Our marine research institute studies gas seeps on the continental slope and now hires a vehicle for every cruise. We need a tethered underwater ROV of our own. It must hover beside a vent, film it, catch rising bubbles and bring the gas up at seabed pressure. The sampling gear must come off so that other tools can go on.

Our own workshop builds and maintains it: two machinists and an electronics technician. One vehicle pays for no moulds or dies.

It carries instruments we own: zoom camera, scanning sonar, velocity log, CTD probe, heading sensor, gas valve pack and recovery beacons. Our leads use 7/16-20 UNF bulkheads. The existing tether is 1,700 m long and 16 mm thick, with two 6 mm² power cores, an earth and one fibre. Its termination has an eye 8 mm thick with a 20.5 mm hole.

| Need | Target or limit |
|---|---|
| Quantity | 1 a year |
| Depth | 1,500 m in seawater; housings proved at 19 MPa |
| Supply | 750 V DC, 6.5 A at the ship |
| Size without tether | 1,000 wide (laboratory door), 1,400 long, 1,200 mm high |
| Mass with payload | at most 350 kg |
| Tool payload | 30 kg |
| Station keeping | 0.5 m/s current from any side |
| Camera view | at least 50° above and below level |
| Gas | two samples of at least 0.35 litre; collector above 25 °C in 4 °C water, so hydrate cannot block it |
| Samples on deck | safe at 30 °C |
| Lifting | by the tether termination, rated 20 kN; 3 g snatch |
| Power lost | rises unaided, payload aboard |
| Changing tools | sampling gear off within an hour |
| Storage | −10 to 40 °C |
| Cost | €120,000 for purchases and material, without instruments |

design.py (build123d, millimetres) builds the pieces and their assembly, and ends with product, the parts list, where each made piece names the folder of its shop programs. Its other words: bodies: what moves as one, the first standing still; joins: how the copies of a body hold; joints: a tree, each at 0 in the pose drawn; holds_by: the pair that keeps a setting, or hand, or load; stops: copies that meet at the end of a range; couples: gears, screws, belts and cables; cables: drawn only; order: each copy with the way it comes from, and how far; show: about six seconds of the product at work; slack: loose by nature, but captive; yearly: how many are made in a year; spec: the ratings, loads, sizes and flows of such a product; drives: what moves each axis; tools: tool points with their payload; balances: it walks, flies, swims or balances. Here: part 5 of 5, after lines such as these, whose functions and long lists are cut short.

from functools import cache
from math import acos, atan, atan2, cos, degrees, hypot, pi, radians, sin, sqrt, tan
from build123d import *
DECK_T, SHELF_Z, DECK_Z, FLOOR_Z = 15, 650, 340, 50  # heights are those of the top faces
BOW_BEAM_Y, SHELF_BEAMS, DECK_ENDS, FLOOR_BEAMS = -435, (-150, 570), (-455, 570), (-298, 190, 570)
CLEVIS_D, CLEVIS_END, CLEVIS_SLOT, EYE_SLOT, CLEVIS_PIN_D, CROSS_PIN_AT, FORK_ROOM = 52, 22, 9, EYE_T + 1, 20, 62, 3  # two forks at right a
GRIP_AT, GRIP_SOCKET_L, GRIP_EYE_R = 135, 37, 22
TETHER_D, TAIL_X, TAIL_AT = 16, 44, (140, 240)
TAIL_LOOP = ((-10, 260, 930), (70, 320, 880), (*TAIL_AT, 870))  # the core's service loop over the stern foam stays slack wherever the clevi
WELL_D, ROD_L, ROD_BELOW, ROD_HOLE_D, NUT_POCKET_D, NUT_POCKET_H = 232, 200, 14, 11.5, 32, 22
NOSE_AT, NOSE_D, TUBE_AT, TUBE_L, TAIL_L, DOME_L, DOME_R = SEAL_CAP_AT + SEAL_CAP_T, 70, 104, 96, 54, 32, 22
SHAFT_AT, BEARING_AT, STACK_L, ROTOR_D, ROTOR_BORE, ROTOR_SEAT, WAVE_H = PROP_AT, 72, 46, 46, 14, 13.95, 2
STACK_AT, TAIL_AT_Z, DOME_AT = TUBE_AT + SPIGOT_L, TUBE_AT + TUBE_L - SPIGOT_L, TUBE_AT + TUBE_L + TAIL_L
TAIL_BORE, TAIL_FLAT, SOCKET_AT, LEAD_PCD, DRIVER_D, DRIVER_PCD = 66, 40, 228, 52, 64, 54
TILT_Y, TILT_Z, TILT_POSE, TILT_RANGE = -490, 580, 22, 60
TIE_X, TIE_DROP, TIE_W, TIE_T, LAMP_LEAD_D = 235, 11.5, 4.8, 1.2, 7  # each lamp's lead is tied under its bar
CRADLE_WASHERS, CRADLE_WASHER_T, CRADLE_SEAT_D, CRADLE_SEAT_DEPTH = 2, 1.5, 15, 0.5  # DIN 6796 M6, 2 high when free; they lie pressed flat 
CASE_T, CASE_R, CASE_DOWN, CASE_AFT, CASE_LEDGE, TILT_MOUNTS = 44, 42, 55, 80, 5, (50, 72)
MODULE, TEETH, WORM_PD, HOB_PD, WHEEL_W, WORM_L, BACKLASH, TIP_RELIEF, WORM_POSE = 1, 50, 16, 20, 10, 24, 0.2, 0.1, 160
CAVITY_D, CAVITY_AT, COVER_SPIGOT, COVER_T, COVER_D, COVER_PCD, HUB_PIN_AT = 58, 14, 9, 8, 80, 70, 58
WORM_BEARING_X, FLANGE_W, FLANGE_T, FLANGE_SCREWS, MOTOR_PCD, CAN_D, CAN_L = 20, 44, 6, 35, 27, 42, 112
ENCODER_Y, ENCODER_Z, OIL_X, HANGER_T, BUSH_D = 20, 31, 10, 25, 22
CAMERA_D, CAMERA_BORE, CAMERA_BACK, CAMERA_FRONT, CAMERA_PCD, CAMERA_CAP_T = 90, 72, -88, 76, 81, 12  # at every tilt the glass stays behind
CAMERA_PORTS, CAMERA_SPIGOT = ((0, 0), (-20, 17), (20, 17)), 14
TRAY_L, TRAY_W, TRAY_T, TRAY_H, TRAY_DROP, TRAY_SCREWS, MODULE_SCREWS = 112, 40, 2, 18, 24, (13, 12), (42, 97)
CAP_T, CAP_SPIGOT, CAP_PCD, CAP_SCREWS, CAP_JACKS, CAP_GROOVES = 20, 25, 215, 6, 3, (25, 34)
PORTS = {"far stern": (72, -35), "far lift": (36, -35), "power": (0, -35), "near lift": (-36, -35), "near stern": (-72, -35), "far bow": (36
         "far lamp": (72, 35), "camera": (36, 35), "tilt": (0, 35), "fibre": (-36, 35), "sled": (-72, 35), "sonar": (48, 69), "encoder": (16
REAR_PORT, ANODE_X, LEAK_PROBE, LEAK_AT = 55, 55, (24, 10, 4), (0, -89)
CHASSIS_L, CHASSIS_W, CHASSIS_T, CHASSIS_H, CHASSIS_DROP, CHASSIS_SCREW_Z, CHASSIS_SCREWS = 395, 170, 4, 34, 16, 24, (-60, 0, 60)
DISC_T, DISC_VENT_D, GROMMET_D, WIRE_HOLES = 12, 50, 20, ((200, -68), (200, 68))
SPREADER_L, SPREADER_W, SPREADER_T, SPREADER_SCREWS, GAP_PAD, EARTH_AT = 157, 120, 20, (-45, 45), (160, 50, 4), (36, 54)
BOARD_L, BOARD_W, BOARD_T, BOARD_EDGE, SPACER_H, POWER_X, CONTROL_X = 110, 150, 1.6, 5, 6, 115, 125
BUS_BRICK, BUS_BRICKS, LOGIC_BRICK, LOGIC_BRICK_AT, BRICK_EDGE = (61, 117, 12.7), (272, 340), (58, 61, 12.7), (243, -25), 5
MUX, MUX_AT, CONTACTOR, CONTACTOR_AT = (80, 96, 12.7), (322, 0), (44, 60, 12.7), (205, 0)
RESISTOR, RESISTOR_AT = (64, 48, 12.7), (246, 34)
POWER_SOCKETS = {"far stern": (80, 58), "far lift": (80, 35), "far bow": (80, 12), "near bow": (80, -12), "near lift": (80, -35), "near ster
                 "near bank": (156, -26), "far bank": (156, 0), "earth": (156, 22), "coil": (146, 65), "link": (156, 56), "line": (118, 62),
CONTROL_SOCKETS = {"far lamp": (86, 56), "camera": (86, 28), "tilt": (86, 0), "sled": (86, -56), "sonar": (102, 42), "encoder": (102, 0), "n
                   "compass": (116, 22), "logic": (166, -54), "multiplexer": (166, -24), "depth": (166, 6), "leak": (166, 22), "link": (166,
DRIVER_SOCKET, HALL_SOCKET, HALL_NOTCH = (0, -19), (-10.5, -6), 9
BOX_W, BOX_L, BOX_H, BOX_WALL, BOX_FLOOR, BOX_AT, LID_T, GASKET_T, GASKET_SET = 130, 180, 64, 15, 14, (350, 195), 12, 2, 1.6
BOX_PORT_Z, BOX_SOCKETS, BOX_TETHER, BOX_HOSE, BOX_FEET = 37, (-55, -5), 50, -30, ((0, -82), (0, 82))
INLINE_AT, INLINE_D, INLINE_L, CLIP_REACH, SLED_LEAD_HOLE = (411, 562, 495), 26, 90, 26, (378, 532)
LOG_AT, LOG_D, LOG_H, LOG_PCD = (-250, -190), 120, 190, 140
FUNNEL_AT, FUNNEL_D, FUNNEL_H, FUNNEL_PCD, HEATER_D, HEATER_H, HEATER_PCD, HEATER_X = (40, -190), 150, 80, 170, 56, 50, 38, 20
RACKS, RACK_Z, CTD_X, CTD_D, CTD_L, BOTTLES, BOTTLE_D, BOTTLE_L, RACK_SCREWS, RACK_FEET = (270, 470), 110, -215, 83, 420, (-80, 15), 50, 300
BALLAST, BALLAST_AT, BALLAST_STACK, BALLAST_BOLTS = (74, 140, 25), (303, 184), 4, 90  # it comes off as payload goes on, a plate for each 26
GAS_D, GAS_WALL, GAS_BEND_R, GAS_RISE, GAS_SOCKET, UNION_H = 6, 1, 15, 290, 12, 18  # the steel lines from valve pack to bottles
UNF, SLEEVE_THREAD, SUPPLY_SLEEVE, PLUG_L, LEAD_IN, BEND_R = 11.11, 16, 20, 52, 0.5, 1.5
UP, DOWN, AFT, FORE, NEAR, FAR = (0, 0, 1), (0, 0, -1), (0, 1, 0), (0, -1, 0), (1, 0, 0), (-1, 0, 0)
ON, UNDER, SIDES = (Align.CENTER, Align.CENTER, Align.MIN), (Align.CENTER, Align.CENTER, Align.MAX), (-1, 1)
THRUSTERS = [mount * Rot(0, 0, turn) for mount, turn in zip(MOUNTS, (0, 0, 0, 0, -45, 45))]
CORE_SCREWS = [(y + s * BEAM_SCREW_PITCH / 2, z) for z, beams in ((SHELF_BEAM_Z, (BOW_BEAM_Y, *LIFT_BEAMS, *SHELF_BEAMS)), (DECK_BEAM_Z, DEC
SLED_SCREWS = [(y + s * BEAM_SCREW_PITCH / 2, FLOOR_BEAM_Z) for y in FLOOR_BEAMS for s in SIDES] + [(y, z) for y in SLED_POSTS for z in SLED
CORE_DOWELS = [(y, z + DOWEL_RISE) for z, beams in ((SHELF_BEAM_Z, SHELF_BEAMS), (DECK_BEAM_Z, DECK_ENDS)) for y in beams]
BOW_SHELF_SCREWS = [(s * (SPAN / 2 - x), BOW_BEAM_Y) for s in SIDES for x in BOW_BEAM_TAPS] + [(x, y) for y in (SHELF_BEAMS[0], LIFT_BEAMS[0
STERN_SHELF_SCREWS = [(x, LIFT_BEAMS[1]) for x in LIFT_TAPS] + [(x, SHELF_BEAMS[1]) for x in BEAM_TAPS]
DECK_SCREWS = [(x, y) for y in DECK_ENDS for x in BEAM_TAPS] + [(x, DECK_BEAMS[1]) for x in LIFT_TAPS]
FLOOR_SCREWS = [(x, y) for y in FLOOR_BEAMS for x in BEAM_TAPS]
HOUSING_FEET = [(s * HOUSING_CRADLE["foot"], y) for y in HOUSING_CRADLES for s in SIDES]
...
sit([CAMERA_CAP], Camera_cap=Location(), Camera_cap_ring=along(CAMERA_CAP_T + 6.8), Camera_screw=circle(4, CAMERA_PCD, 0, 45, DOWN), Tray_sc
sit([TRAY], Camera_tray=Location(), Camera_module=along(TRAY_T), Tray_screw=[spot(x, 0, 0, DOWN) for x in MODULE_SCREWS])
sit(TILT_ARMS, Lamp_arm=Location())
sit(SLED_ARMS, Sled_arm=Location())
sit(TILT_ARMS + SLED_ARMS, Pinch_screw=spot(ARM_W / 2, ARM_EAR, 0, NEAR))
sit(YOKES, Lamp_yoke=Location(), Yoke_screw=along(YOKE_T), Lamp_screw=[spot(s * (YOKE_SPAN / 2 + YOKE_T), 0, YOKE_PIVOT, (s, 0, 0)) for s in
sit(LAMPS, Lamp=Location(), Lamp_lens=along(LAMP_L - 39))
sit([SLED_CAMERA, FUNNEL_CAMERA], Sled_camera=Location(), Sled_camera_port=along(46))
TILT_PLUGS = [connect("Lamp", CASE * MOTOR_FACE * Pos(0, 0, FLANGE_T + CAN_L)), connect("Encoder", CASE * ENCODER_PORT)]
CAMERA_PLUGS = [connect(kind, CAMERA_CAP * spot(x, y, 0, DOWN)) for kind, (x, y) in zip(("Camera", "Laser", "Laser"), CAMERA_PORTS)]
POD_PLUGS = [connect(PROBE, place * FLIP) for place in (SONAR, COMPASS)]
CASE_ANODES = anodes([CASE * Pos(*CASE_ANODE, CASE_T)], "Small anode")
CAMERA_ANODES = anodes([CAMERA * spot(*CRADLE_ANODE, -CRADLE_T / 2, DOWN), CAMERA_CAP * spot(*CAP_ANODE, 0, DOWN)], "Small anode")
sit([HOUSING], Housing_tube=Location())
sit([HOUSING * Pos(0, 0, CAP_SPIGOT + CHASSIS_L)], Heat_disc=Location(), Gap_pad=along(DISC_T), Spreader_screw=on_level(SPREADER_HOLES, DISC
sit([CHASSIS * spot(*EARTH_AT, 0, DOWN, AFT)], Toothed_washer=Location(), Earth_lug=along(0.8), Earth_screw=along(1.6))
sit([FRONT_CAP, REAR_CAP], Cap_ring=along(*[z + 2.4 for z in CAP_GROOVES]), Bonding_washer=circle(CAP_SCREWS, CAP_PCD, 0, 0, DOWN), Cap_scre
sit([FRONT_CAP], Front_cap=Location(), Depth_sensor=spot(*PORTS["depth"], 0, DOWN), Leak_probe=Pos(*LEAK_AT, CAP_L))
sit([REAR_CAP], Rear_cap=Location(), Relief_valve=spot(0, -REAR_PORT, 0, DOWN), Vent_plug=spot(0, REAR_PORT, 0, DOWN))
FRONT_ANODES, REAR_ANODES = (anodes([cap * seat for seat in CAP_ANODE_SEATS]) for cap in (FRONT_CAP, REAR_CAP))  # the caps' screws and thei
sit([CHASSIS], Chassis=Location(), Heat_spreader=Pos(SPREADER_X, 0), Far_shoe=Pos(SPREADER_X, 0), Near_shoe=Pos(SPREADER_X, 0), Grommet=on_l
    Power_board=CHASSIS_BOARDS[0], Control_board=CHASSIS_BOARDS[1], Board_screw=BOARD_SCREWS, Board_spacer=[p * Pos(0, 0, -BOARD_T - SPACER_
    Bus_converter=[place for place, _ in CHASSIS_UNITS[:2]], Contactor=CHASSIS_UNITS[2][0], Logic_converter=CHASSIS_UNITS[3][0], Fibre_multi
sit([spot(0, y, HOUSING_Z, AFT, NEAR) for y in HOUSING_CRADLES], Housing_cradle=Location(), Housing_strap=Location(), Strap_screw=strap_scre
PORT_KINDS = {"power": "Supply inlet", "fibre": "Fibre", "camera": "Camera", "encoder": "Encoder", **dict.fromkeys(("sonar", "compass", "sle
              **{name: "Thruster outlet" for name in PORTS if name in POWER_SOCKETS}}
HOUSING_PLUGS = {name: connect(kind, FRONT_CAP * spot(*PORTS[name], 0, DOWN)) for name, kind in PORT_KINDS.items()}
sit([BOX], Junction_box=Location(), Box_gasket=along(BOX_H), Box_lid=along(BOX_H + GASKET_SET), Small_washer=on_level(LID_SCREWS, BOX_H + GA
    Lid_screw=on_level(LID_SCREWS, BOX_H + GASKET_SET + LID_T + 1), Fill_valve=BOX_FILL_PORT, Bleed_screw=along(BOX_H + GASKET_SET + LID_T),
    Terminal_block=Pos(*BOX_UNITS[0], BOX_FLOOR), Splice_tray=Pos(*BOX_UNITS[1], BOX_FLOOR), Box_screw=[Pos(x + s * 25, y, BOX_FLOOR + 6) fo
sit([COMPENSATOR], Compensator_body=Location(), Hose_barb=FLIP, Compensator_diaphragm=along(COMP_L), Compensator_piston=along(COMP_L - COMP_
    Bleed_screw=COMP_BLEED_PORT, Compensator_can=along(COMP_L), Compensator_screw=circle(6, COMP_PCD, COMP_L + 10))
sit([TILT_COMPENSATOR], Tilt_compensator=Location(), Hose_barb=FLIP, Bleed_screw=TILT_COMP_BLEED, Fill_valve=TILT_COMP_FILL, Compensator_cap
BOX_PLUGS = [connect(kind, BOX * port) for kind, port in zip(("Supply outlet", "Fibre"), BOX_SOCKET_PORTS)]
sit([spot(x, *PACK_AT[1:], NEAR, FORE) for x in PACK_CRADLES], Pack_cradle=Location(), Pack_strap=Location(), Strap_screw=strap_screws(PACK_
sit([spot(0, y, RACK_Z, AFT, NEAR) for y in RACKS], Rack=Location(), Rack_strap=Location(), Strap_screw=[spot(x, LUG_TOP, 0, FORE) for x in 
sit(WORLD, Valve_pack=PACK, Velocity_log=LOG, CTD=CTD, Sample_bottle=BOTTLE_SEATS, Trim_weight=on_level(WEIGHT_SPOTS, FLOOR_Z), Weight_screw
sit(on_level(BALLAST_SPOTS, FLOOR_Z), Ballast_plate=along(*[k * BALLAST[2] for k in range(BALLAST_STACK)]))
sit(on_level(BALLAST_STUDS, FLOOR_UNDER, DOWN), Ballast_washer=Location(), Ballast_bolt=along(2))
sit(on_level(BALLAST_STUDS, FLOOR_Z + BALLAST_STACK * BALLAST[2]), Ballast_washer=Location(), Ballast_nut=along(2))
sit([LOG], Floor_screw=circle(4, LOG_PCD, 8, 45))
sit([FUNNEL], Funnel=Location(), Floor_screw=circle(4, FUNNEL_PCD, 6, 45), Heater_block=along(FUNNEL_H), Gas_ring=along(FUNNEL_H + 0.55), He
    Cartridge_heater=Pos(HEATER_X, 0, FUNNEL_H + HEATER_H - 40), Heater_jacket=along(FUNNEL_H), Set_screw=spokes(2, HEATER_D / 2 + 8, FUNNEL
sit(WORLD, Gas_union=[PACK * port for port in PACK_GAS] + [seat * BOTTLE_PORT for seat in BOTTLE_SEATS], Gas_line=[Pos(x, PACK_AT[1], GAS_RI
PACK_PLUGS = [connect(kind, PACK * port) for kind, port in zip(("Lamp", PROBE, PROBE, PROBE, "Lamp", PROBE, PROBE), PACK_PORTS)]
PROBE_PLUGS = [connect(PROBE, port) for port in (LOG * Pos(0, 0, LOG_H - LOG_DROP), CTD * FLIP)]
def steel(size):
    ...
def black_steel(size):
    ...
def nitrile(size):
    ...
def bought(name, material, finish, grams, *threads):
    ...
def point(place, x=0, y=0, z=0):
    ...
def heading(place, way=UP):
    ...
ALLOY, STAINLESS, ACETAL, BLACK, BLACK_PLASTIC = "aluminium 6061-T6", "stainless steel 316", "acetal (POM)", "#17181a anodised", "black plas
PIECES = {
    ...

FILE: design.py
    "Tail diaphragm": nitrile("rolling diaphragm 62 x 52"),
    "Compensator diaphragm": nitrile("rolling diaphragm 78 x 68"),
    "Grommet": nitrile("push-in rubber grommet 14 x 20, flanged"),
    "Shaft seal": nitrile("radial lip seal 11 x 22 x 5"),
    "Hub seal": nitrile("radial lip seal 19 x 30 x 5"),
    "Seal cap ring": nitrile("ORING 25.12x1.78"),
    "Tube ring": nitrile("ORING 71.12x2.62"),
    "Cover ring": nitrile("ORING 54x2"),
    "Flange ring": nitrile("ORING 35.5x1.5"),
    "Port seal": nitrile("ORING 67x2"),
    "Camera cap ring": nitrile("ORING 67.95x2.62"),
    "Cap ring": nitrile("ORING 194x3.5"),
    "Gas ring": nitrile("ORING 46x2"),
    "Gap pad": bought("self-adhesive thermal gap pad 160 x 50 x 4, 5 W/mK", "silicone", "grey plastic", 95),
    "Earth lug": bought("crimp ring terminal M4 for the earth wire", "copper", "zinc", 1),
    "Toothed washer": bought("DIN 6798 toothed lock washer M4", STAINLESS, "stainless steel", 0.2),
    "Bonding washer": bought("DIN 6798 toothed lock washer M6", STAINLESS, "stainless steel", 0.4),
    "Lock washer": bought("wedge-locking washer pair M6", STAINLESS, "stainless steel", 1),
    "Cradle washer": bought("DIN 6796 conical spring washer M6", STAINLESS, "stainless steel", 1.4),
    **{f"{name} {part} ring": {"bought": f"BEARING {number}"} for name, number in (("Thrust", 6001), ("Tail", 6000), ("Hub", 6804), ("Worm", 6800), ("Worm nose", 688)) for part in ("inner", "outer")},
    "Board spacer": bought("nylon spacer 3.2 x 6 x 6", "PA6", "white plastic", 0.15),
    **{f"{name} washer": bought("ISO 7093 large washer M8", STAINLESS, "stainless steel", 6) for name in ("Foam", "Float", "Ballast")},
    "Deck washer": bought("ISO 7093 large washer M6", STAINLESS, "stainless steel", 2.8),
    # Screws in metal that have no lock washer or lock nut are set with thread locker
    "Foam rod": steel(f"ROD M8x{ROD_L}"),
    **{f"{name} nut": steel("ISO7040 M8") for name in ("Foam", "Float", "Ballast")},
    "Fore float bolt": steel("ISO4017 M8x80"),
    "Aft float bolt": steel("ISO4017 M8x100"),
    "Ballast bolt": steel("ISO4017 M8x130"),
    "Frame washer": black_steel("ISO7089 M8"),
    "Frame screw": black_steel("ISO7380 M8x40"),
    "Sled bolt washer": black_steel("ISO7089 M10"),
    "Sled bolt": black_steel("ISO7380 M10x40"),
    "Side washer": black_steel("ISO7089 M6"),
    "Side screw": black_steel("ISO7380 M6x35"),
    "Deck screw": steel("ISO7380 M6x25"),
    "Tilt screw": steel("ISO10642 M6x30"),
    "Toe screw": steel("ISO7380 M6x12"),
    "Foot washer": steel("ISO7089 M8"),
    "Small washer": steel("ISO7089 M5"),
    "Lift washer": steel("ISO7089 M10"),
    "Foot screw": steel("ISO7380 M8x35"),
    "Lift bolt": steel("ISO4017 M10x110"),
    "Hanger bolt": steel("ISO4017 M10x70"),
    "Stay bolt": steel("ISO4017 M10x50"),
    "Lift nut": steel("ISO7040 M10"),
    "Clip screw": black_steel("ISO7380 M5x30"),
    "Clip nut": steel("ISO7040 M5"),
    "Pinch screw": steel("ISO4762 M5x25"),
    "Sonar screw": steel("ISO7380 M5x25"),
    "Set screw": steel("ISO4026 M4x8"),
    "Pin washer": steel("ISO7089 M16"),
    "Pin nut": steel("ISO4035 M16"),
    "Split pin": {**bought("ISO 1234 split pin 4 x 25", STAINLESS, "stainless steel", 2.8), "set": True},
    "Shaft clip": {**bought("DIN 471 circlip 12 x 1", "stainless spring steel 301", "stainless steel", 0.5), "flexible": True},
    "Saddle screw": steel("ISO10642 M8x30"),
    "Shelf screw": steel("ISO10642 M8x40"),
    "Shelf nut": steel("ISO7040 M8"),
    "Lift saddle screw": steel("ISO4762 M8x25"),
    "Drive pin": bought("ISO 8752 spring pin 4 x 24", "stainless spring steel 301", "stainless steel", 1.5),
    "Strut screw": steel("ISO4762 M5x80"),
    "Propeller screw": steel("ISO4762 M6x20"),
    "Seal cap screw": steel("ISO4762 M5x10"),
    "Tube screw": steel("ISO10642 M4x10"),
    "Board screw": steel("ISO4762 M3x12"),
    "Dome screw": steel("ISO4762 M3x16"),
    "Cover screw": steel("ISO7380 M4x14"),
    "Hub pin": bought("ISO 8752 spring pin 5 x 20", "stainless spring steel 301", "stainless steel", 2),
    "Bar pin": bought("ISO 8752 spring pin 5 x 40", "stainless spring steel 301", "stainless steel", 4),
    "Stop pin": bought("ISO 8752 spring pin 6 x 28", "stainless spring steel 301", "stainless steel", 4),
    "Dowel": bought("ISO 8752 spring pin 5 x 24", "stainless spring steel 301", "stainless steel", 2.4),
    "Motor screw": steel("ISO10642 M3x10"),
    "Can screw": steel("ISO4762 M3x18"),
    "Cradle screw": steel("ISO4762 M6x40"),
    "Camera screw": steel("ISO4762 M4x20"),
    "Tray screw": steel("ISO7380 M3x6"),
    "Yoke screw": steel("ISO7380 M6x14"),
    "Lamp screw": steel("ISO7380 M5x10"),
    "Cap screw": steel("ISO4762 M6x35"),
    "Anode screw": steel("ISO4762 M6x25"),
    "Small anode screw": steel("ISO4762 M6x20"),
    "Nose anode screw": steel("ISO4762 M6x20"),
    "Shoe screw": steel("ISO4762 M6x30"),
    "Chassis screw": steel("ISO4762 M5x14"),
    "Spreader screw": steel("ISO10642 M6x25"),
    "Earth screw": steel("ISO7380 M4x6"),
    "Module screw": steel("ISO4762 M3x16"),
    "Strap screw": steel("ISO4762 M8x35"),
    "Lid screw": steel("ISO7380 M5x25"),
    "Box screw": steel("ISO4762 M3x12"),
    "Compensator screw": steel("ISO4762 M4x20"),
    "Weight screw": steel("ISO7380 M6x40"),
    "Floor screw": steel("ISO4762 M6x20"),
    "Heater screw": steel("ISO4762 M4x14"),
}

def copies(name, numbers=None):
    return [f"{name}-{n}" for n in numbers or range(1, len(PLACES[name]) + 1)]


def share(k, each):
    """The copy numbers of the k-th of several like assemblies, from 0."""
    return range(k * each + 1, k * each + each + 1)


def fit(name, numbers=None, way=UP, travel=60, mate=None):
    """Steps that bring copies of a piece from a direction of their own; a mate goes in with each."""
    steps = {}
    for n in numbers or range(1, len(PLACES[name]) + 1):
        steps.setdefault((tuple(heading(PLACES[name][n - 1], way)), n if mate else 0), []).extend(f"{piece}-{n}" for piece in (name, mate) if piece)
    return [{"put": names, "from": list(direction), "travel": travel} for (direction, _), names in steps.items()]


def bearing(name, numbers, way, travel=200):
    return fit(f"{name} inner ring", numbers, way, travel, f"{name} outer ring")


def first(name, number=1):
    return [{"put": [f"{name}-{number}"]}]


def group(name, steps, way, travel):
    return [{"group": name, "steps": steps}, {"put": [f"@{name}"], "from": list(way), "travel": travel}]


def fit_half(connectors, half, travel=25):
    """Steps for the bulkheads (half 0) or the plugs (half 1) of these connectors."""
    return [step for kind in dict(list(connectors)) for step in fit(halves(kind)[half], [n for other, n in connectors if other == kind], travel=travel)]


def plug_in(connectors):
    return fit_half(connectors, 0) + fit_half(connectors, 1)


def fit_anodes(name, numbers):
    return fit(name, numbers, travel=25) + fit(f"{name} screw", numbers, travel=30)


def propeller(k):
    return ("Right propeller" if k % 2 else "Left propeller"), k // 2 + 1


def thruster_steps(k):
    one, tailward, outlet, (blades, number) = [k + 1], heading(THRUSTERS[k]), heading(THRUSTERS[k], DOWN), propeller(k)
    shaft = first("Thruster shaft", k + 1) + fit("Rotor", one, travel=100) + bearing("Tail", one, UP)
    cap = first("Seal cap", k + 1) + fit("Shaft seal", [2 * k + 2], DOWN) + fit("Shaft seal", [2 * k + 1], DOWN) + fit("Seal cap ring", one) + fit("Nose bleed screw", one, travel=20)
    return [*first("Nose", k + 1), *fit("Tube ring", [2 * k + 1]), *bearing("Thrust", share(k, 2)[::-1], DOWN), *group(f"shaft {k + 1}", shaft, tailward, 130), *fit("Shaft clip", one, DOWN, 70),
            *group(f"seal cap {k + 1}", cap, outlet, 80), *fit("Seal cap screw", share(k, 4)), *group(f"motor tube {k + 1}", first("Motor tube", k + 1) + fit("Stator", one, travel=120), tailward, 120),
            *fit("Wave washer", one), *group(f"tail {k + 1}", first("Tail", k + 1) + fit("Tube ring", [2 * k + 2], DOWN), tailward, 60), *fit("Tube screw", share(k, 6)),
            *fit("Board spacer", share(k, 3)), *fit("Driver board", one), *fit("Board screw", share(k, 3)), *plug_in(THRUSTER_PLUGS[k:k + 1]), *fit("Fill valve", one),
            *fit("Piston stop", one), *fit("Tail diaphragm", one), *fit("Tail piston", one), *fit("Tail spring", one), *fit("Tail dome", one), *fit("Dome screw", share(k, 4)), *fit_anodes("Nose anode", one),
            *fit("Drive pin", one), *fit(blades, [number], DOWN), *fit("Propeller cone", one, DOWN), *fit("Lock washer", one), *fit("Propeller screw", one),
            *fit("Duct", one, DOWN, 120), *fit("Strut", share(k, 4), travel=100), *fit("Strut screw", share(k, 4), travel=100)]


def hang_thruster(k):
    built, put = group(f"thruster {k + 1}", thruster_steps(k), DOWN, 400)
    if k >= 4:
        put = {"put": put["put"], "path": [[0, -3, 0], [0, 0, 500]]}
    return [built, put, {"put": copies("Band clamp", share(k, 2)), "in_place": "opened"}]


def lamp_steps(k, arm):
    return [*first(*arm), *fit("Lamp yoke", [k + 1]), *fit("Yoke screw", [k + 1]), *fit("Lamp", [k + 1], travel=100, mate="Lamp lens"), *fit("Lamp screw", share(k, 2))]


def fit_float(name, k):
    return [*fit(f"{name} float", way=DOWN, travel=100), *fit("Float washer", share(k, 8), travel=20), *fit(f"{name} float bolt", travel=110), *fit("Float nut", share(k, 4), travel=20)]


def panel_screws(start, count):
    numbers = range(start + 1, start + count + 1)
    return fit("Deck washer", numbers, travel=20) + fit("Deck screw", numbers)


def side_screws(start, count):
    numbers = range(start + 1, start + count + 1)
    return fit("Frame washer", numbers, travel=20) + fit("Frame screw", numbers)


SHELF_SCREWS, CORE_SIDE, SLED_SIDE = len(BOW_SHELF_SCREWS + STERN_SHELF_SCREWS), len(CORE_SCREWS), len(SLED_SCREWS)
DECK_FEET = len(HOUSING_FEET + OIL_FEET)
CORE_FEET, SLED_FEET = range(1, DECK_FEET + 1), range(DECK_FEET + 1, DECK_FEET + len(PAYLOAD_FEET) + 1)
# Every bulkhead is screwed in, and its lead plugged in, while the room behind it is still open. Lip seals pass cross holes on a fitting sleeve.
GEARBOX_STEPS = [
    *first("Tilt case"), *fit_half(TILT_PLUGS[1:], 0), *bearing("Worm nose", [1], UP), *bearing("Hub", [1], UP), *group("wheel", first("Tilt hub") + fit("Wheel key", travel=20) + fit("Worm wheel"), NEAR, 80),
    {"group": "worm", "steps": first("Worm") + bearing("Worm", [1], UP)}, {"put": ["@worm"], "from": list(AFT), "travel": 110, "lead": pi * MODULE, "at": point(WORM)}, *fit("Encoder ring"), *fit("Read head"),
    *group("tilt cover", first("Tilt cover") + fit("Cover ring", way=DOWN) + bearing("Hub", [2], DOWN), NEAR, 60), *fit("Cover screw"), *fit("Hub seal", way=DOWN),
    *group("tilt motor", first("Motor flange") + fit("Gearmotor", mate="Gearmotor shaft") + fit("Motor screw") + fit("Flange ring", [1], DOWN) + fit("Flange ring", [2], travel=100), AFT, 100),
    *group("motor can", first("Motor can") + fit_half(TILT_PLUGS[:1], 0), AFT, 120), *fit("Can screw", travel=140), *fit_half(TILT_PLUGS, 1), *fit("Hose barb", [1]), *fit("Bleed screw", [1]), *fit_anodes(*CASE_ANODES)]
CAMERA_STEPS = [
    *first("Camera housing"), *fit("Port seal"), *fit("Dome port"), *fit("Port ring"), *fit("Camera screw", share(0, 4)),
    *group("camera cap", [*first("Camera cap"), *fit_half(CAMERA_PLUGS, 0), *fit("Camera cap ring"), *fit("Camera tray", way=NEAR), *fit("Tray screw", [1, 2], travel=160), *fit("Camera module"), *fit("Tray screw", [3, 4])], heading(CAMERA, DOWN), 220),
    *fit("Camera screw", share(1, 4)), *fit_half(CAMERA_PLUGS, 1)]
TILT_STEPS = [
    *first("Camera cradle"), *fit("Tilt bar"), *fit("Bar pin"), *fit("Stop pin"), *group("camera", CAMERA_STEPS, SIGHT, 220),
    *[step for k in range(CRADLE_WASHERS) for step in fit("Cradle washer", [k + 1], travel=20)], *fit("Cradle screw"), *fit("Laser", way=DOWN, travel=260), *fit("Set screw", [3, 4]), *fit_anodes(*CAMERA_ANODES),
    *group("hanger", first("Tilt hanger") + fit("Tilt bush"), FAR, 340), *group("gearbox", GEARBOX_STEPS, NEAR, 340), *fit("Hub pin"), *fit("Cable tie", [1], DOWN, 150), *fit("Cable tie", [2], UP, 150),
    *group("far lamp", lamp_steps(0, ("Lamp arm", 1)), FAR, 120), *group("near lamp", lamp_steps(1, ("Lamp arm", 2)), NEAR, 120), *fit("Pinch screw", [3, 4])]
TOP_STEPS = [
    *first("Lift plate"), *fit("Lift eye", way=AFT, travel=120), *fit("Lift beam", [1], FORE), *fit("Lift beam", [2], AFT), *fit("Lift washer", range(1, 9), travel=20), *fit("Lift bolt", travel=130), *fit("Lift nut", range(1, 5)),
    *fit("Stay beam", way=DOWN), *fit("Lift washer", [13], travel=20), *fit("Stay bolt"), *fit("Saddle", [5, 6], FORE, 200), *fit("Lift saddle screw"),
    *fit("Bow shelf", travel=320), *fit("Stern shelf", way=AFT, travel=100), *fit("Cross beam", [1], DOWN, 100), *fit("Bow beam", way=DOWN, travel=100), *panel_screws(0, SHELF_SCREWS), *fit_anodes(*SHELF_ANODES),
    *fit("Sonar", travel=300, mate="Sonar head"), *fit("Compass", travel=300), *fit("Small washer", range(1, 7), travel=20), *fit("Sonar screw"), *plug_in(POD_PLUGS), *hang_thruster(4), *hang_thruster(5),
    *[step for k in range(4) for step in group(f"saddle {k + 1}", first("Saddle", k + 1) + fit("Saddle foot", [k + 1]) + fit("Saddle screw", share(k, 2)), DOWN, 200)], *fit("Shelf screw"), *fit("Shelf nut", travel=30),
    *[step for k in range(4) for step in hang_thruster(k)],
    *group("tilt unit", TILT_STEPS, DOWN, 400), *fit("Tilt screw"), *fit("Foam rod", travel=220), *fit("Foam washer", share(0, 8), travel=20), *fit("Foam nut", share(0, 8), travel=20)]
HOUSING_STEPS = [
    *first("Front cap"), *fit("Cap ring", [1]), *fit("Cap ring", [2]), *fit("Depth sensor"), *fit_half(HOUSING_PLUGS.values(), 0), *fit_anodes(*FRONT_ANODES), *fit("Leak probe"), *fit("Chassis", way=NEAR), *fit("Grommet", travel=20), *fit("Heat disc"), *fit("Chassis screw"),
    *fit("Heat spreader", way=DOWN, travel=130), *fit("Spreader screw"), *fit("Far shoe", way=DOWN), *fit("Near shoe", way=DOWN), *fit("Shoe screw"),
    *fit("Gap pad"), *fit("Toothed washer", travel=130), *fit("Earth lug", travel=130), *fit("Earth screw", travel=130),
    *[step for name in ("Bus converter", "Contactor", "Logic converter", "Fibre multiplexer", "Brake resistor") for step in fit(name, travel=130)], *fit("Module screw", travel=130),
    *fit("Board spacer", range(19, 31), travel=130), *fit("Power board", travel=130), *fit("Control board", travel=130), *fit("Board screw", range(19, 31), travel=130),
    *fit("Housing tube", travel=480), *fit("Bonding washer", share(0, CAP_SCREWS), travel=20), *fit("Cap screw", share(0, CAP_SCREWS)),  # the shoes' screws are drawn tight now, from the open end
    *group("rear cap", [*first("Rear cap"), *fit("Cap ring", [3]), *fit("Cap ring", [4]), *fit("Relief valve"), *fit("Vent plug"), *fit_anodes(*REAR_ANODES)], AFT, 60),
    *fit("Bonding washer", share(1, CAP_SCREWS), travel=20), *fit("Cap screw", share(1, CAP_SCREWS)), *fit_half(HOUSING_PLUGS.values(), 1)]
BOX_STEPS = [*first("Junction box"), *fit("Terminal block", travel=80), *fit("Splice tray", travel=80), *fit("Box screw", travel=80), *plug_in(BOX_PLUGS), *fit("Penetrator"), *fit("Hose barb", [2]),
             *fit("Fill valve", [7]), *fit("Box gasket"), *fit("Box lid"), *fit("Small washer", range(7, 7 + len(LID_SCREWS)), travel=20), *fit("Lid screw"), *fit("Bleed screw", [2])]
COMPENSATOR_STEPS = [*first("Compensator body"), *fit("Hose barb", [3]), *fit("Bleed screw", [3]), *fit("Compensator diaphragm"), *fit("Compensator piston"), *fit("Compensator spring"), *fit("Compensator can", travel=140), *fit("Compensator screw", travel=140)]
TILT_COMP_STEPS = [*first("Tilt compensator"), *fit("Hose barb", [4]), *fit("Bleed screw", [4]), *fit("Fill valve", [8]),
                   *fit("Tail diaphragm", [7]), *fit("Tail piston", [7]), *fit("Tail spring", [7]), *fit("Compensator cap"), *fit("Dome screw", share(6, 4))]
DECK_STEPS = [
    *first("Deck"), *fit("Cross beam", [2, 3], DOWN), *fit("Lift beam", [3], DOWN), *panel_screws(SHELF_SCREWS, len(DECK_SCREWS)), *fit_anodes(*DECK_ANODES), *fit("Housing cradle", way=FORE),
    *group("junction box", BOX_STEPS, UP, 200), *group("compensator", COMPENSATOR_STEPS, UP, 200), *group("tilt compensator", TILT_COMP_STEPS, UP, 200), *fit("Foot washer", CORE_FEET, travel=20), *fit("Foot screw", CORE_FEET), *fit_float("Fore", 0),
    *group("housing", HOUSING_STEPS, UP, 300), *fit("Housing strap", way=FORE, travel=160), *fit("Strap screw", range(1, 5), travel=160)]
CORE_STEPS = [
    *TOP_STEPS, *group("deck", DECK_STEPS, DOWN, 350), *fit("Lift washer", range(9, 13), travel=20), *fit("Hanger bolt", travel=80), *fit("Lift nut", [5, 6], travel=30), *fit_float("Aft", 1),
    *fit("Dowel", range(1, 2 * len(CORE_DOWELS) + 1), travel=30), *fit("Side frame", [1], DOWN), *fit("Bow bar", travel=900), *fit("Side frame", [2]), *side_screws(0, 2 * CORE_SIDE),
    *fit("Bow foam", travel=320), *fit("Stern foam", travel=320), *fit("Foam washer", share(1, 8), travel=150), *fit("Foam nut", share(1, 8), travel=150), *fit("Sonar guard", travel=120), *fit("Set screw", [1, 2], travel=20),
    *group("radio beacon", first("Beacon clamp", 1) + fit("Radio beacon") + fit("Pinch screw", [1]), UP, 160), *group("strobe", first("Beacon clamp", 2) + fit("Strobe", mate="Strobe lens") + fit("Pinch screw", [2]), UP, 160),
    *fit("Side washer", range(3, 7), travel=20), *fit("Side screw", range(3, 7)), *group("sled lead", first("Inline connector") + fit("Connector clip", travel=60), AFT, 80), *fit("Clip screw"), *fit("Clip nut", travel=20)]
ORDER = [
    *first("Sled floor"), *fit("Toe beam", way=DOWN), *fit("Toe screw"), *fit("Cross beam", [4, 5], DOWN), *panel_screws(SHELF_SCREWS + len(DECK_SCREWS), len(FLOOR_SCREWS)),
    *fit("Dowel", range(2 * len(CORE_DOWELS) + 1, len(PLACES["Dowel"]) + 1), travel=30), *fit("Sled camera", [2], FORE, mate="Sled camera port"),
    *fit("Pack cradle", way=FORE), *fit("Rack", way=FORE), *fit("Foot washer", SLED_FEET, travel=20), *fit("Foot screw", SLED_FEET), *fit("Trim weight", travel=120), *fit("Weight screw", travel=120), *fit("Velocity log", travel=160),
    *fit("Ballast washer", share(0, 4), travel=20), *fit("Ballast bolt", travel=140), *[step for k in range(BALLAST_STACK) for step in fit("Ballast plate", [k + 1, k + 1 + BALLAST_STACK], travel=130)],
    *fit("Ballast washer", share(1, 4), travel=30), *fit("Ballast nut", travel=30),
    *group("gas funnel", [*first("Heater block"), *fit("Gas ring", way=DOWN), *fit("Funnel", way=DOWN), *fit("Heater screw", travel=100), *fit("Gas union", [1]), *fit("Cartridge heater"),
                          *fit("Heater jacket", travel=80), *fit("Set screw", [5, 6], travel=20)], UP, 240), *fit("Floor screw", travel=200),
    *fit("Valve pack", way=FAR, travel=260), *fit("Pack strap", way=FORE, travel=120), *fit("CTD", way=AFT, travel=220), *fit("Sample bottle", way=AFT, travel=220), *fit("Rack strap", way=FORE, travel=200),
    *fit("Strap screw", range(5, 15), travel=200), *plug_in(PACK_PLUGS + PROBE_PLUGS), *fit("Gas union", range(2, 7), travel=25), *fit("Gas line", travel=30), *fit("Sled side", [1], DOWN),
    *group("sled rod", [*first("Sled rod"), *group("sled lamp", lamp_steps(2, ("Sled arm", 1)), FAR, 180), *group("sled camera", first("Sled arm", 2) + fit("Sled camera", [1], FORE, mate="Sled camera port"), NEAR, 160), *fit("Pinch screw", [5, 6])], FORE, 240),
    *fit("Sled side", [2]), *fit("Side washer", [1, 2], travel=20), *fit("Side screw", [1, 2]), *fit("Sled post", way=NEAR, travel=320), *fit_anodes(*POST_ANODES), *side_screws(2 * CORE_SIDE, 2 * SLED_SIDE),
    *group("core", CORE_STEPS, UP, 140), *fit("Sled bolt washer"), *fit("Sled bolt"), *fit("Tether clevis", travel=200), *fit("Tether grip"), *fit("Clevis pin", way=DOWN, travel=90),
    *fit("Pin washer", travel=30), *fit("Pin nut", travel=30), *fit("Split pin", travel=30)]

THRUSTER_NAMES = [f"{end} {side} propeller" for end in ("bow", "stern", "lift") for side in ("starboard", "port")]
BODIES = {
    "frame": [],
    **{name: [*copies(propeller(k)[0], [propeller(k)[1]]), *copies("Thrust inner ring", share(k, 2)),
              *[f"{piece}-{k + 1}" for piece in ("Thruster shaft", "Rotor", "Tail inner ring", "Shaft clip", "Drive pin", "Propeller cone", "Lock washer", "Propeller screw")]] for k, name in enumerate(THRUSTER_NAMES)},
    "camera": [*[c for name in ("Camera cradle", "Tilt bar", "Bar pin", "Stop pin", "Cradle washer", "Cradle screw", "Laser", "Camera housing", "Dome port", "Port seal", "Port ring", "Camera screw", "Camera cap", "Camera cap ring", "Camera tray",
                                "Tray screw", "Camera module", "Tilt hub", "Worm wheel", "Wheel key", "Hub inner ring", "Hub pin", "Encoder ring", "Lamp arm", "Cable tie") for c in copies(name)],
               *copies("Set screw", [3, 4]), *copies("Pinch screw", [3, 4]), *copies("Lamp screw", range(1, 5)), *[f"{name}-{n}" for kind, n in CAMERA_PLUGS for name in halves(kind)],
               *copies("Small anode", CAMERA_ANODES[1]), *copies("Small anode screw", CAMERA_ANODES[1]),
               *[c for name in ("Lamp yoke", "Yoke screw", "Lamp", "Lamp lens") for c in copies(name, [1, 2])]],
    "worm": ["Worm-1", "Gearmotor shaft-1", "Worm inner ring-1", "Worm nose inner ring-1"],
    "clevis": [c for name in ("Tether clevis", "Clevis pin", "Pin washer", "Pin nut", "Split pin") for c in copies(name)],
    "tether": ["Tether grip-1"],
}
JOINS = [
    *[join for k in range(6) for n in [k + 1] for join in (
        [f"Stator-{n}", f"Motor tube-{n}", "glue"], [f"Rotor-{n}", f"Thruster shaft-{n}", "glue"], [f"Drive pin-{n}", f"Thruster shaft-{n}", "press"], [f"Tail inner ring-{n}", f"Thruster shaft-{n}", "press"],
        *[[band, held, "clamp"] for band in copies("Band clamp", share(k, 2)) for held in (f"Motor tube-{n}", f"Saddle-{n}")],
        *[j for m in share(k, 2) for j in ([f"Thrust inner ring-{m}", f"Thruster shaft-{n}", "press"], [f"Shaft seal-{m}", f"Seal cap-{n}", "press"])])],
    *[join for n, seat in ((1, "Tilt case-1"), (2, "Tilt cover-1")) for join in (
        [f"Hub inner ring-{n}", "Tilt hub-1", "press"], [f"Hub outer ring-{n}", seat, "press"], [f"Hub seal-{n}", seat, "press"],
        [f"Bar pin-{n}", "Camera cradle-1", "press"], [f"Lamp arm-{n}", f"Tilt bar-{n}", "clamp"], [f"Cable tie-{n}", f"Tilt bar-{n}", "clamp"], [f"Sled arm-{n}", "Sled rod-1", "clamp"], [f"Housing strap-{n}", "Housing tube-1", "clamp"],
        [f"Pack strap-{n}", "Valve pack-1", "clamp"], *[[f"Rack strap-{n}", held, "clamp"] for held in ("CTD-1", "Sample bottle-1", "Sample bottle-2")])],
    ["Worm inner ring-1", "Worm-1", "press"], ["Worm nose outer ring-1", "Tilt case-1", "press"], ["Worm nose inner ring-1", "Worm-1", "glue"], ["Worm wheel-1", "Tilt hub-1", "press"],
    ["Lift eye-1", "Lift plate-1", "weld"],  # TIG fillets of 6 down both sides of the notch, fore and aft
    *[[f"Dowel-{start + side * len(beams) + k + 1}", name, "press"] for start, beams in ((0, ["Stay beam-1", *copies("Cross beam", [1, 2, 3])]), (2 * len(CORE_DOWELS), ["Toe beam-1", *copies("Cross beam", [4, 5])]))
      for side in (0, 1) for k, name in enumerate(beams)],
    ["Hub pin-1", "Tilt hub-1", "press"], ["Stop pin-1", "Camera cradle-1", "press"], ["Tilt bush-1", "Tilt hanger-1", "press"], ["Encoder ring-1", "Tilt hub-1", "glue"], ["Read head-1", "Tilt case-1", "glue"],
    ["Camera cradle-1", "Camera housing-1", "clamp"], ["Beacon clamp-1", "Radio beacon-1", "clamp"], ["Beacon clamp-2", "Strobe-1", "clamp"], ["Connector clip-1", "Inline connector-1", "clamp"],
    *[[f"Gas line-{n}", union, "crimp"] for n in (1, 2) for union in copies("Gas union", [n + 2, n + 4])],  # the ferrules are swaged onto the tube
    ["Cartridge heater-1", "Heater block-1", "glue"], ["Gap pad-1", "Heat disc-1", "glue"], ["Leak probe-1", "Front cap-1", "glue"], *[[grommet, "Chassis-1", "press"] for grommet in copies("Grommet")],
]


def lead(d, finish, *corners, body="frame", free=None):
    """A cable that rounds these corners. It starts on body; at the corner numbered free it hangs loose, and goes on along the frame."""
    points = [Vector(c) for c in corners]
    legs = [b - a for a, b in zip(points, points[1:])]
    room = [leg.length / (2 if 0 < k < len(legs) - 1 else 1) for k, leg in enumerate(legs)]
    marks = [(0, points[0], legs[0])]
    for k in range(1, len(legs)):
        reach = min(room[k - 1], room[k], 12 * d)
        marks += [(k, points[k] - legs[k - 1].normalized() * reach, legs[k - 1]), (k, points[k] + legs[k].normalized() * reach, legs[k])] * (k != free)
    marks.append((len(legs), points[-1], legs[-1]))
    marks = [mark for mark, before in zip(marks, [None] + marks) if not before or (mark[1] - before[1]).length > 0.2]
    return {"d": d, "finish": finish, "through": [[body if free is None or k < free else "frame", [round(v, 2) for v in at], [round(v, 4) for v in way.normalized()]] for k, at, way in marks]}


def within(place, *corners):
    return [point(place, *c) for c in corners]


def leave(place, end, straight):
    """The first two corners of a cable that leaves along the axis of place."""
    return within(place, (0, 0, end), (0, 0, end + straight))


def from_plug(connector, straight=45):
    kind, number = connector
    return leave(PLACES[halves(kind)[1]][number - 1], PLUG_L, straight)


def to_plug(connector, straight=45):
    return from_plug(connector, straight)[::-1]


def to_housing(port, straight):
    return to_plug(HOUSING_PLUGS[port], straight)


def from_port(name, straight=55):
    """Out of a bulkhead and through the front cap, in the chassis's frame."""
    x, y = PORTS[name]
    return [(along_chassis, x, y + CHASSIS_DROP) for along_chassis in (10 - CAP_L, 10 - CAP_L + straight)]


def onto(x, y, z, rise):
    return [(x, y, z + rise), (x, y, z)]


def power_socket(name, rise=26):
    return onto(*POWER_SOCKETS[name], -SPACER_H - BOARD_T, -rise)


def control_socket(name, rise=28):
    return onto(*CONTROL_SOCKETS[name], CHASSIS_T + SPACER_H + BOARD_T, rise)


def wire(d, finish, place, *corners, body="frame"):
    return lead(d, finish, *within(place, *corners), body=body)


JACKET, YELLOW, RED, GREY, HOSE, EARTH, FIBRE = "black rubber", "#d9a514 plastic", "red plastic", "grey plastic", "#cfc9a8 plastic", "#7fb518 plastic", "#2fa7c4 plastic"
BARBS, LOW, DRIVER_TOP, FLANKS = PLACES["Hose barb"], DECK_Z + 9, TUBE_AT + TUBE_L + SPACER_H + BOARD_T, ((0, -1, "far"), (1, 1, "near"))
GRIP, BRICK_TOP, CONTACTOR_TOP, UNIT_TOP = CLEVIS * Pos(0, 0, GRIP_AT), -SPREADER_T - BUS_BRICK[2], -CONTACTOR[2] - 28, CHASSIS_T + LOGIC_BRICK[2]

TETHER = [
    wire(TETHER_D, YELLOW, GRIP, (264, 0, 735), (335, 0, 860), (400, 0, 985), (450, 0, 1140), (490, 0, 1330), body="tether"),
    wire(10, JACKET, GRIP, (148, 0, 575), (178, 0, 690), (255, 0, 805), (275, 0, 905), (335, 0, 895), body="tether"),
    lead(13, JACKET, *within(GRIP, (TAIL_X, 0, -10), (TAIL_X, 0, -80)), *TAIL_LOOP, (*TAIL_AT, 590), (185, 245, 500), *leave(PLACES["Penetrator"][0], 30, 62)[::-1], body="tether", free=2)]
THRUSTER_LEADS = [cable for k, s, flank in FLANKS for cable in (
    lead(9, JACKET, *from_plug(THRUSTER_PLUGS[k], 44), (s * 90, -250, LOW), *to_housing(f"{flank} bow", 120)),
    lead(9, JACKET, *from_plug(THRUSTER_PLUGS[k + 2], 44), (s * 190, 315, LOW), (s * 172, 265, 400), (s * 180, 190, 435), (s * 180, -50, 435), (s * 150, -172, 435), *to_housing(f"{flank} stern", 60)),
    lead(9, JACKET, *from_plug(THRUSTER_PLUGS[k + 4], 70), (s * 130, -215, 455), *to_housing(f"{flank} lift", 103)))]
CORE_LEADS = [
    lead(10, JACKET, *from_plug(BOX_PLUGS[0]), (188, -40, 398), (130, -262, 410), *to_housing("power", 150)),
    lead(7, JACKET, *from_plug(BOX_PLUGS[1], 31), (202, 190, 470), (190, -30, 470), (160, -240, 490), *to_housing("fibre", 128)),
    lead(7, JACKET, *from_plug(TILT_PLUGS[0], 60), *to_housing("tilt", 140)),
    lead(7, JACKET, *from_plug(TILT_PLUGS[1], 100), *to_housing("encoder", 110)),
    *[lead(7, JACKET, *from_plug(plug, 32), (s * 125, -215, 566), *to_housing(port, 95)) for s, plug, port in zip(SIDES, POD_PLUGS, ("sonar", "compass"))],
    lead(7, YELLOW, *from_plug(CAMERA_PLUGS[0], 32), *within(CAMERA, (0, -64, -184), (0, -64, -60)), (0, -440, 430), (20, -310, 420), *to_housing("camera", 150), body="camera", free=4),
    *[lead(4, JACKET, *leave(laser, LASER_BACK, -110), *to_plug(plug, 20), body="camera") for laser, plug in zip(PLACES["Laser"], CAMERA_PLUGS[1:])],
    *[lead(LAMP_LEAD_D, JACKET, *leave(LAMPS[k], LAMP_BACK, -32), (s * 350, -395, 495), *within(CAMERA, *[(s * (TIE_X + run), -TIE_DROP, 0) for run in (55, -55)]), (s * 170, -425, 545), (s * 215, -370, 590), (s * 165, -190, 590),
           *to_housing(f"{flank} lamp", 65), body="camera", free=5)
      for k, s, flank in FLANKS],
    lead(9, JACKET, *leave(Pos(*INLINE_AT), INLINE_L / 2, 45), (INLINE_AT[0], 480, 620), (405, 300, 620), (300, 215, 522), (170, 80, 528), (165, -55, 545), (150, -165, 530), *to_housing("sled", 53)),
    lead(16, YELLOW, *leave(BARBS[0], 30, 50), (235, -465, 398), (398, -440, 374), (400, -150, 372), *leave(BARBS[3], 30, 50)[::-1]),
    lead(14, HOSE, *leave(BARBS[2], 30, 100), (-130, -78, LOW), (140, -78, LOW), *leave(BARBS[1], 30, 66)[::-1])]
SLED_LEADS = [
    lead(9, JACKET, *leave(Pos(*INLINE_AT), -INLINE_L / 2, -88), (408, 452, 362), (398, 452, 442), (*SLED_LEAD_HOLE, 442), (*SLED_LEAD_HOLE, 180), (380, 170, 180), *to_plug(PACK_PLUGS[1], 190)),
    lead(7, JACKET, *from_plug(PACK_PLUGS[2], 40), (222, 70, 275), (CTD_X, 80, 275), *to_plug(PROBE_PLUGS[1])),
    lead(7, JACKET, *from_plug(PACK_PLUGS[3], 40), (222, -84, 305), (LOG_AT[0], -84, 305), *to_plug(PROBE_PLUGS[0], 41)),
    lead(5, JACKET, *from_plug(PACK_PLUGS[4], 40), (222, -130, 235), *leave(PLACES["Cartridge heater"][0], 50, 45)[::-1]),
    lead(7, JACKET, *from_plug(PACK_PLUGS[5], 55), *leave(SLED_CAMERA, SLED_CAMERA_BACK, -90)[::-1]),
    lead(7, JACKET, *from_plug(PACK_PLUGS[6], 178), *leave(FUNNEL_CAMERA, SLED_CAMERA_BACK, -52)[::-1]),
    lead(7, JACKET, *from_plug(PACK_PLUGS[0], 85), (290, -120, 100), (300, -230, 115), (230, -305, 56), (-260, -295, 56), (-385, -240, 140), *leave(LAMPS[2], LAMP_BACK, -45)[::-1]),
    lead(GAS_D, HOSE, *leave(PLACES["Gas union"][0], UNION_H, 40), (FUNNEL_AT[0], -125, 238), *leave(PLACES["Gas union"][1], UNION_H, 36)[::-1])]  # open to the sea through the funnel, so it bears no pressure
WINDING_END = STACK_AT + STACK_L + 7
MOTOR_WIRES = [cable for place in THRUSTERS for cable in (
    wire(3.2, GREY, place, (0, 10 - TAIL_FLAT, SOCKET_AT), *onto(*DRIVER_SOCKET, DRIVER_TOP, SOCKET_AT - DRIVER_TOP)),
    wire(3, RED, place, (LEAD_PCD / 2, 0, DRIVER_TOP - BOARD_T), (LEAD_PCD / 2, 0, WINDING_END)),
    wire(2, GREY, place, (-LEAD_PCD / 2, 0, WINDING_END), (-LEAD_PCD / 2, 0, DRIVER_TOP + 15), *onto(*HALL_SOCKET, DRIVER_TOP, 15)))]
HOUSING_WIRES = [
    *[wire(3.5, RED, CHASSIS, *from_port(name), *power_socket(name)) for name in PORTS if name in POWER_SOCKETS],
    *[wire(3, GREY, CHASSIS, *from_port(name), *control_socket(name, 28 if PORTS[name][1] < 50 else 50)) for name in PORT_KINDS if name in CONTROL_SOCKETS],
    wire(4, RED, CHASSIS, *from_port("power"), (70, 0, -62), *onto(CONTACTOR_AT[0] - 8, 0, CONTACTOR_TOP, -22)),
    wire(2, EARTH, CHASSIS, *[(x, 3.4, z) for x, _, z in from_port("power")], *[(EARTH_AT[0], EARTH_AT[1] - back, -2.1) for back in (34, 12)]),
    wire(2, EARTH, CHASSIS, (EARTH_AT[0] + 1.8, EARTH_AT[1] - 10, -2.1), (EARTH_AT[0] + 20, EARTH_AT[1] - 22, -2.1), (177, 32, -2.1), (177, 32, -30), *power_socket("earth", 22.4)),
    wire(2, GREY, CHASSIS, *power_socket("coil", 20)[::-1], (160, 38, -SPACER_H - BOARD_T - 20), *[(CONTACTOR_AT[0] + x, 12, -SPACER_H - BOARD_T - 20) for x in (-34, -14.7)]),
    *[cable for k, s, flank in FLANKS for cable in (
        wire(4, RED, CHASSIS, *onto(CONTACTOR_AT[0] + 6, -s * 8, CONTACTOR_TOP, -18)[::-1], *onto(BUS_BRICKS[k], -s * 8, BRICK_TOP, -26)),
        wire(4, RED, CHASSIS, *onto(BUS_BRICKS[k], -s * (40 - 6 * k), BRICK_TOP, -26)[::-1], *power_socket(f"{flank} bank", 50)))],
    wire(3, RED, CHASSIS, *onto(CONTACTOR_AT[0] - 6, -12, CONTACTOR_TOP, -14)[::-1], (*WIRE_HOLES[0], -42), (*WIRE_HOLES[0], 40), *onto(LOGIC_BRICK_AT[0] + 12, LOGIC_BRICK_AT[1] - 10, UNIT_TOP, 24)),
    wire(3, RED, CHASSIS, *power_socket("brake", 56)[::-1], (WIRE_HOLES[0][0] + 4, WIRE_HOLES[0][1], -52), (WIRE_HOLES[0][0] + 4, WIRE_HOLES[0][1], 54), *onto(RESISTOR_AT[0] - 20, RESISTOR_AT[1], UNIT_TOP, 40)),
    wire(3, GREY, CHASSIS, *power_socket("link")[::-1], (*WIRE_HOLES[1], -32), (*WIRE_HOLES[1], 40), *control_socket("link")),
    wire(2, GREY, CHASSIS, *power_socket("line", 38)[::-1], (WIRE_HOLES[1][0] - 4, WIRE_HOLES[1][1], -38), (WIRE_HOLES[1][0] - 4, WIRE_HOLES[1][1], 32), *control_socket("line", 20)),
    wire(4, RED, CHASSIS, *onto(LOGIC_BRICK_AT[0] - 14, LOGIC_BRICK_AT[1] - 10, UNIT_TOP, 24)[::-1], *control_socket("logic")),
    wire(3, GREY, CHASSIS, *onto(MUX_AT[0] - 20, -15, UNIT_TOP + 6, 28)[::-1], *control_socket("multiplexer", 38)),
    wire(2, GREY, CHASSIS, *from_port("depth", 75), (150, 40, -68), (WIRE_HOLES[1][0] + 4, WIRE_HOLES[1][1], -45), (WIRE_HOLES[1][0] + 4, WIRE_HOLES[1][1], 50), *control_socket("depth", 44)),
    wire(1.5, GREY, CHASSIS, *[(x, LEAK_AT[0], LEAK_AT[1] + CHASSIS_DROP) for x in (LEAK_PROBE[2], 100)], (150, 30, -74), (WIRE_HOLES[1][0], WIRE_HOLES[1][1] - 4, -52), (WIRE_HOLES[1][0], WIRE_HOLES[1][1] - 4, 46), *control_socket("leak", 36)),
    wire(2, FIBRE, CHASSIS, *from_port("fibre"), (120, -15, 72), *onto(MUX_AT[0] + 10, -15, UNIT_TOP + 6, 50))]
INSIDE_BOX = 10 - BOX_W / 2
OIL_WIRES = [
    wire(4, RED, BOX, (INSIDE_BOX, BOX_TETHER - 3, BOX_PORT_Z), (-32, BOX_TETHER - 3, BOX_PORT_Z), (-5, 8, 34), (-5, BOX_UNITS[0][1] + 13, 34)),
    wire(3.5, RED, BOX, (-5, BOX_UNITS[0][1] - 13, 34), (-5, BOX_SOCKETS[0] - 7, 34), (-40, BOX_SOCKETS[0], BOX_PORT_Z), (INSIDE_BOX, BOX_SOCKETS[0], BOX_PORT_Z)),
    wire(2, FIBRE, BOX, (INSIDE_BOX, BOX_TETHER + 3, BOX_PORT_Z), *onto(12, BOX_TETHER + 3, BOX_FLOOR + 14, 9)),
    wire(2, FIBRE, BOX, *onto(12, 30, BOX_FLOOR + 14, 22)[::-1], (-35, BOX_SOCKETS[1], BOX_PORT_Z), (INSIDE_BOX, BOX_SOCKETS[1], BOX_PORT_Z)),
    *[lead(2, finish, *leave(CASE * MOTOR_FACE * Pos(s * 2.5, 0), FLANGE_T + GEARMOTOR_L, CAN_L - GEARMOTOR_L - 10)) for s, finish in zip(SIDES, (RED, JACKET))],
    lead(2.5, GREY, *leave(CASE * ENCODER_PORT, -10, sqrt((CAVITY_D / 2) ** 2 - ENCODER_Y ** 2) - CASE_AFT + 10)),
    *[wire(3, GREY, CAMERA_CAP, (x, y, 10), (x, y, 40), (0.7 * x, 0.7 * y, CAMERA_CAP_T + CAMERA_SPIGOT + MODULE_SCREWS[0] - 12), body="camera") for x, y in CAMERA_PORTS]]

product = {
    "name": "Tethered science ROV",
    "yearly": 1,
    "pieces": PIECES,
    "bodies": BODIES,
    "joins": JOINS,
    "joints": [*[{"name": name, "type": "hinge", "on": "frame", "moves": name, "at": point(place, z=BEARING_AT + 8), "axis": heading(place)} for name, place in zip(THRUSTER_NAMES, THRUSTERS)],
               {"name": "camera tilt", "type": "hinge", "on": "frame", "moves": "camera", "at": [0, TILT_Y, TILT_Z], "axis": NEAR, "range": [-TILT_RANGE - TILT_POSE, TILT_RANGE - TILT_POSE]},
               {"name": "tilt worm", "type": "hinge", "on": "frame", "moves": "worm", "at": point(WORM), "axis": AFT},
               {"name": "tether lean", "type": "hinge", "on": "frame", "moves": "clevis", "at": point(CLEVIS), "axis": NEAR, "slack": True, "holds_by": "load"},
               {"name": "tether swing", "type": "hinge", "on": "clevis", "moves": "tether", "at": point(CLEVIS, z=CROSS_PIN_AT), "axis": AFT, "slack": True, "holds_by": "load"}],
    "stops": [{"joint": "camera tilt", "at": s * TILT_RANGE - TILT_POSE, "between": ["Stop pin-1", "Tilt hanger-1"]} for s in SIDES],
    "couples": [{"follows": "tilt worm", "drive": "camera tilt", "ratio": -TEETH, "between": ["Worm-1", "Worm wheel-1"]}],
    "drives": [*[{"joint": name, "by": [f"Stator-{k + 1}", f"Rotor-{k + 1}"], "rated": 3.5, "peak": 6.5, "speed": 9000} for k, name in enumerate(THRUSTER_NAMES)],
               {"joint": "camera tilt", "by": ["Gearmotor-1", "Gearmotor shaft-1"], "rated": 8, "peak": 11, "speed": 15}],
    "tools": [{"on": "Sled floor-1", "at": [0, FLOOR_BEAMS[1], FLOOR_Z], "payload_kg": 30}],
    "balances": True,  # it swims; foam above and weight below keep it upright
    # Rails. 750 V 6.5 A, floating, leaves the ship's 10 A breaker and insulation monitor; 1,700 m of two 6 mm2 cores (10 ohm) leave 685 V at full load.
    # It goes through the junction box to the logic converter, and through the contactor to the two bus converters.
    # 300 V 13 A from both in parallel, floating, with a return of its own: the power board feeds each thruster through a 4 A fuse and its own lead (2.1 A rated, 3.9 A peak); the controller holds their sum to 13 A.
    # The converters take nothing back: when slowing propellers lift the bus to 357 V, the power board's chopper switches the brake resistor in (16 A, 5.8 kW; 32 J for a stop of all six) until it is down to 347 V.
    # 15 V 0.67 A, made from the 300 V on the power board, goes through a fuse for each to the thrusters' driver boards, which switch the stators and read their Hall sensors. Their RS-485 line is isolated on the control board.
    # 24 V 12.5 A from the logic converter: the control board feeds, each through its fuse, lamps (2.1 A each, dimmed), sonar, compass and sled lead, and the H-bridge of the tilt motor (limited to 0.5 A).
    # 12 V and 5 V for what stays dry, from the control board: multiplexer; controller, depth sensor and leak probe. A second 12 V and 5 V, fused, for wet leads: camera, switched lasers; encoder.
    # The valve pack passes 24 V and the serial line on to log, CTD, heater, sled lamp and both sled cameras, and switches their pictures onto the sled lead's video pair.
    # The multiplexer takes both video pairs, and the serial lines of controller, sonar and main camera (zoom, focus, iris), by fibre to the ship.
    # Earth: the tether's third core goes on to its own screw on the chassis, and in each thruster's lead to the shell of its bulkhead. The power board senses a leak from either pole of the 300 V to earth.
    # Stop: the latching button on the ship opens the tether's supply; the control board drops the contactor on a lost link, an earth fault or water in the housing. The worm holds the camera, so there is no brake.
    "cables": TETHER + THRUSTER_LEADS + CORE_LEADS + SLED_LEADS + MOTOR_WIRES + HOUSING_WIRES + OIL_WIRES,
    "order": ORDER,
    "show": [{"light": True, "seconds": 0.3},
             {"move": {"camera tilt": -70, **dict(zip(THRUSTER_NAMES, (0, 0, 0, 0, -1080, 1080)))}, "seconds": 2, "steady": True},
             {"move": {"camera tilt": 35, **dict(zip(THRUSTER_NAMES, (-1440, 1440, -1440, 1440, -1440, 1440)))}, "seconds": 2.5, "steady": True},
             {"move": {"camera tilt": 0, **dict(zip(THRUSTER_NAMES, (-2160, 720, -2160, 720, -1800, 1800)))}, "seconds": 1.5, "steady": True}],
    # Ready to dive, with syntactic foam and 23 kg of ballast in the payload's place, it weighs what it displaces, about 288 kg; without that ballast, 265 kg
    "spec": {"grams": 240000,
             "hot": {"Cartridge heater-1": 40}},  # its thermostat: hydrate melts below 20 C
}
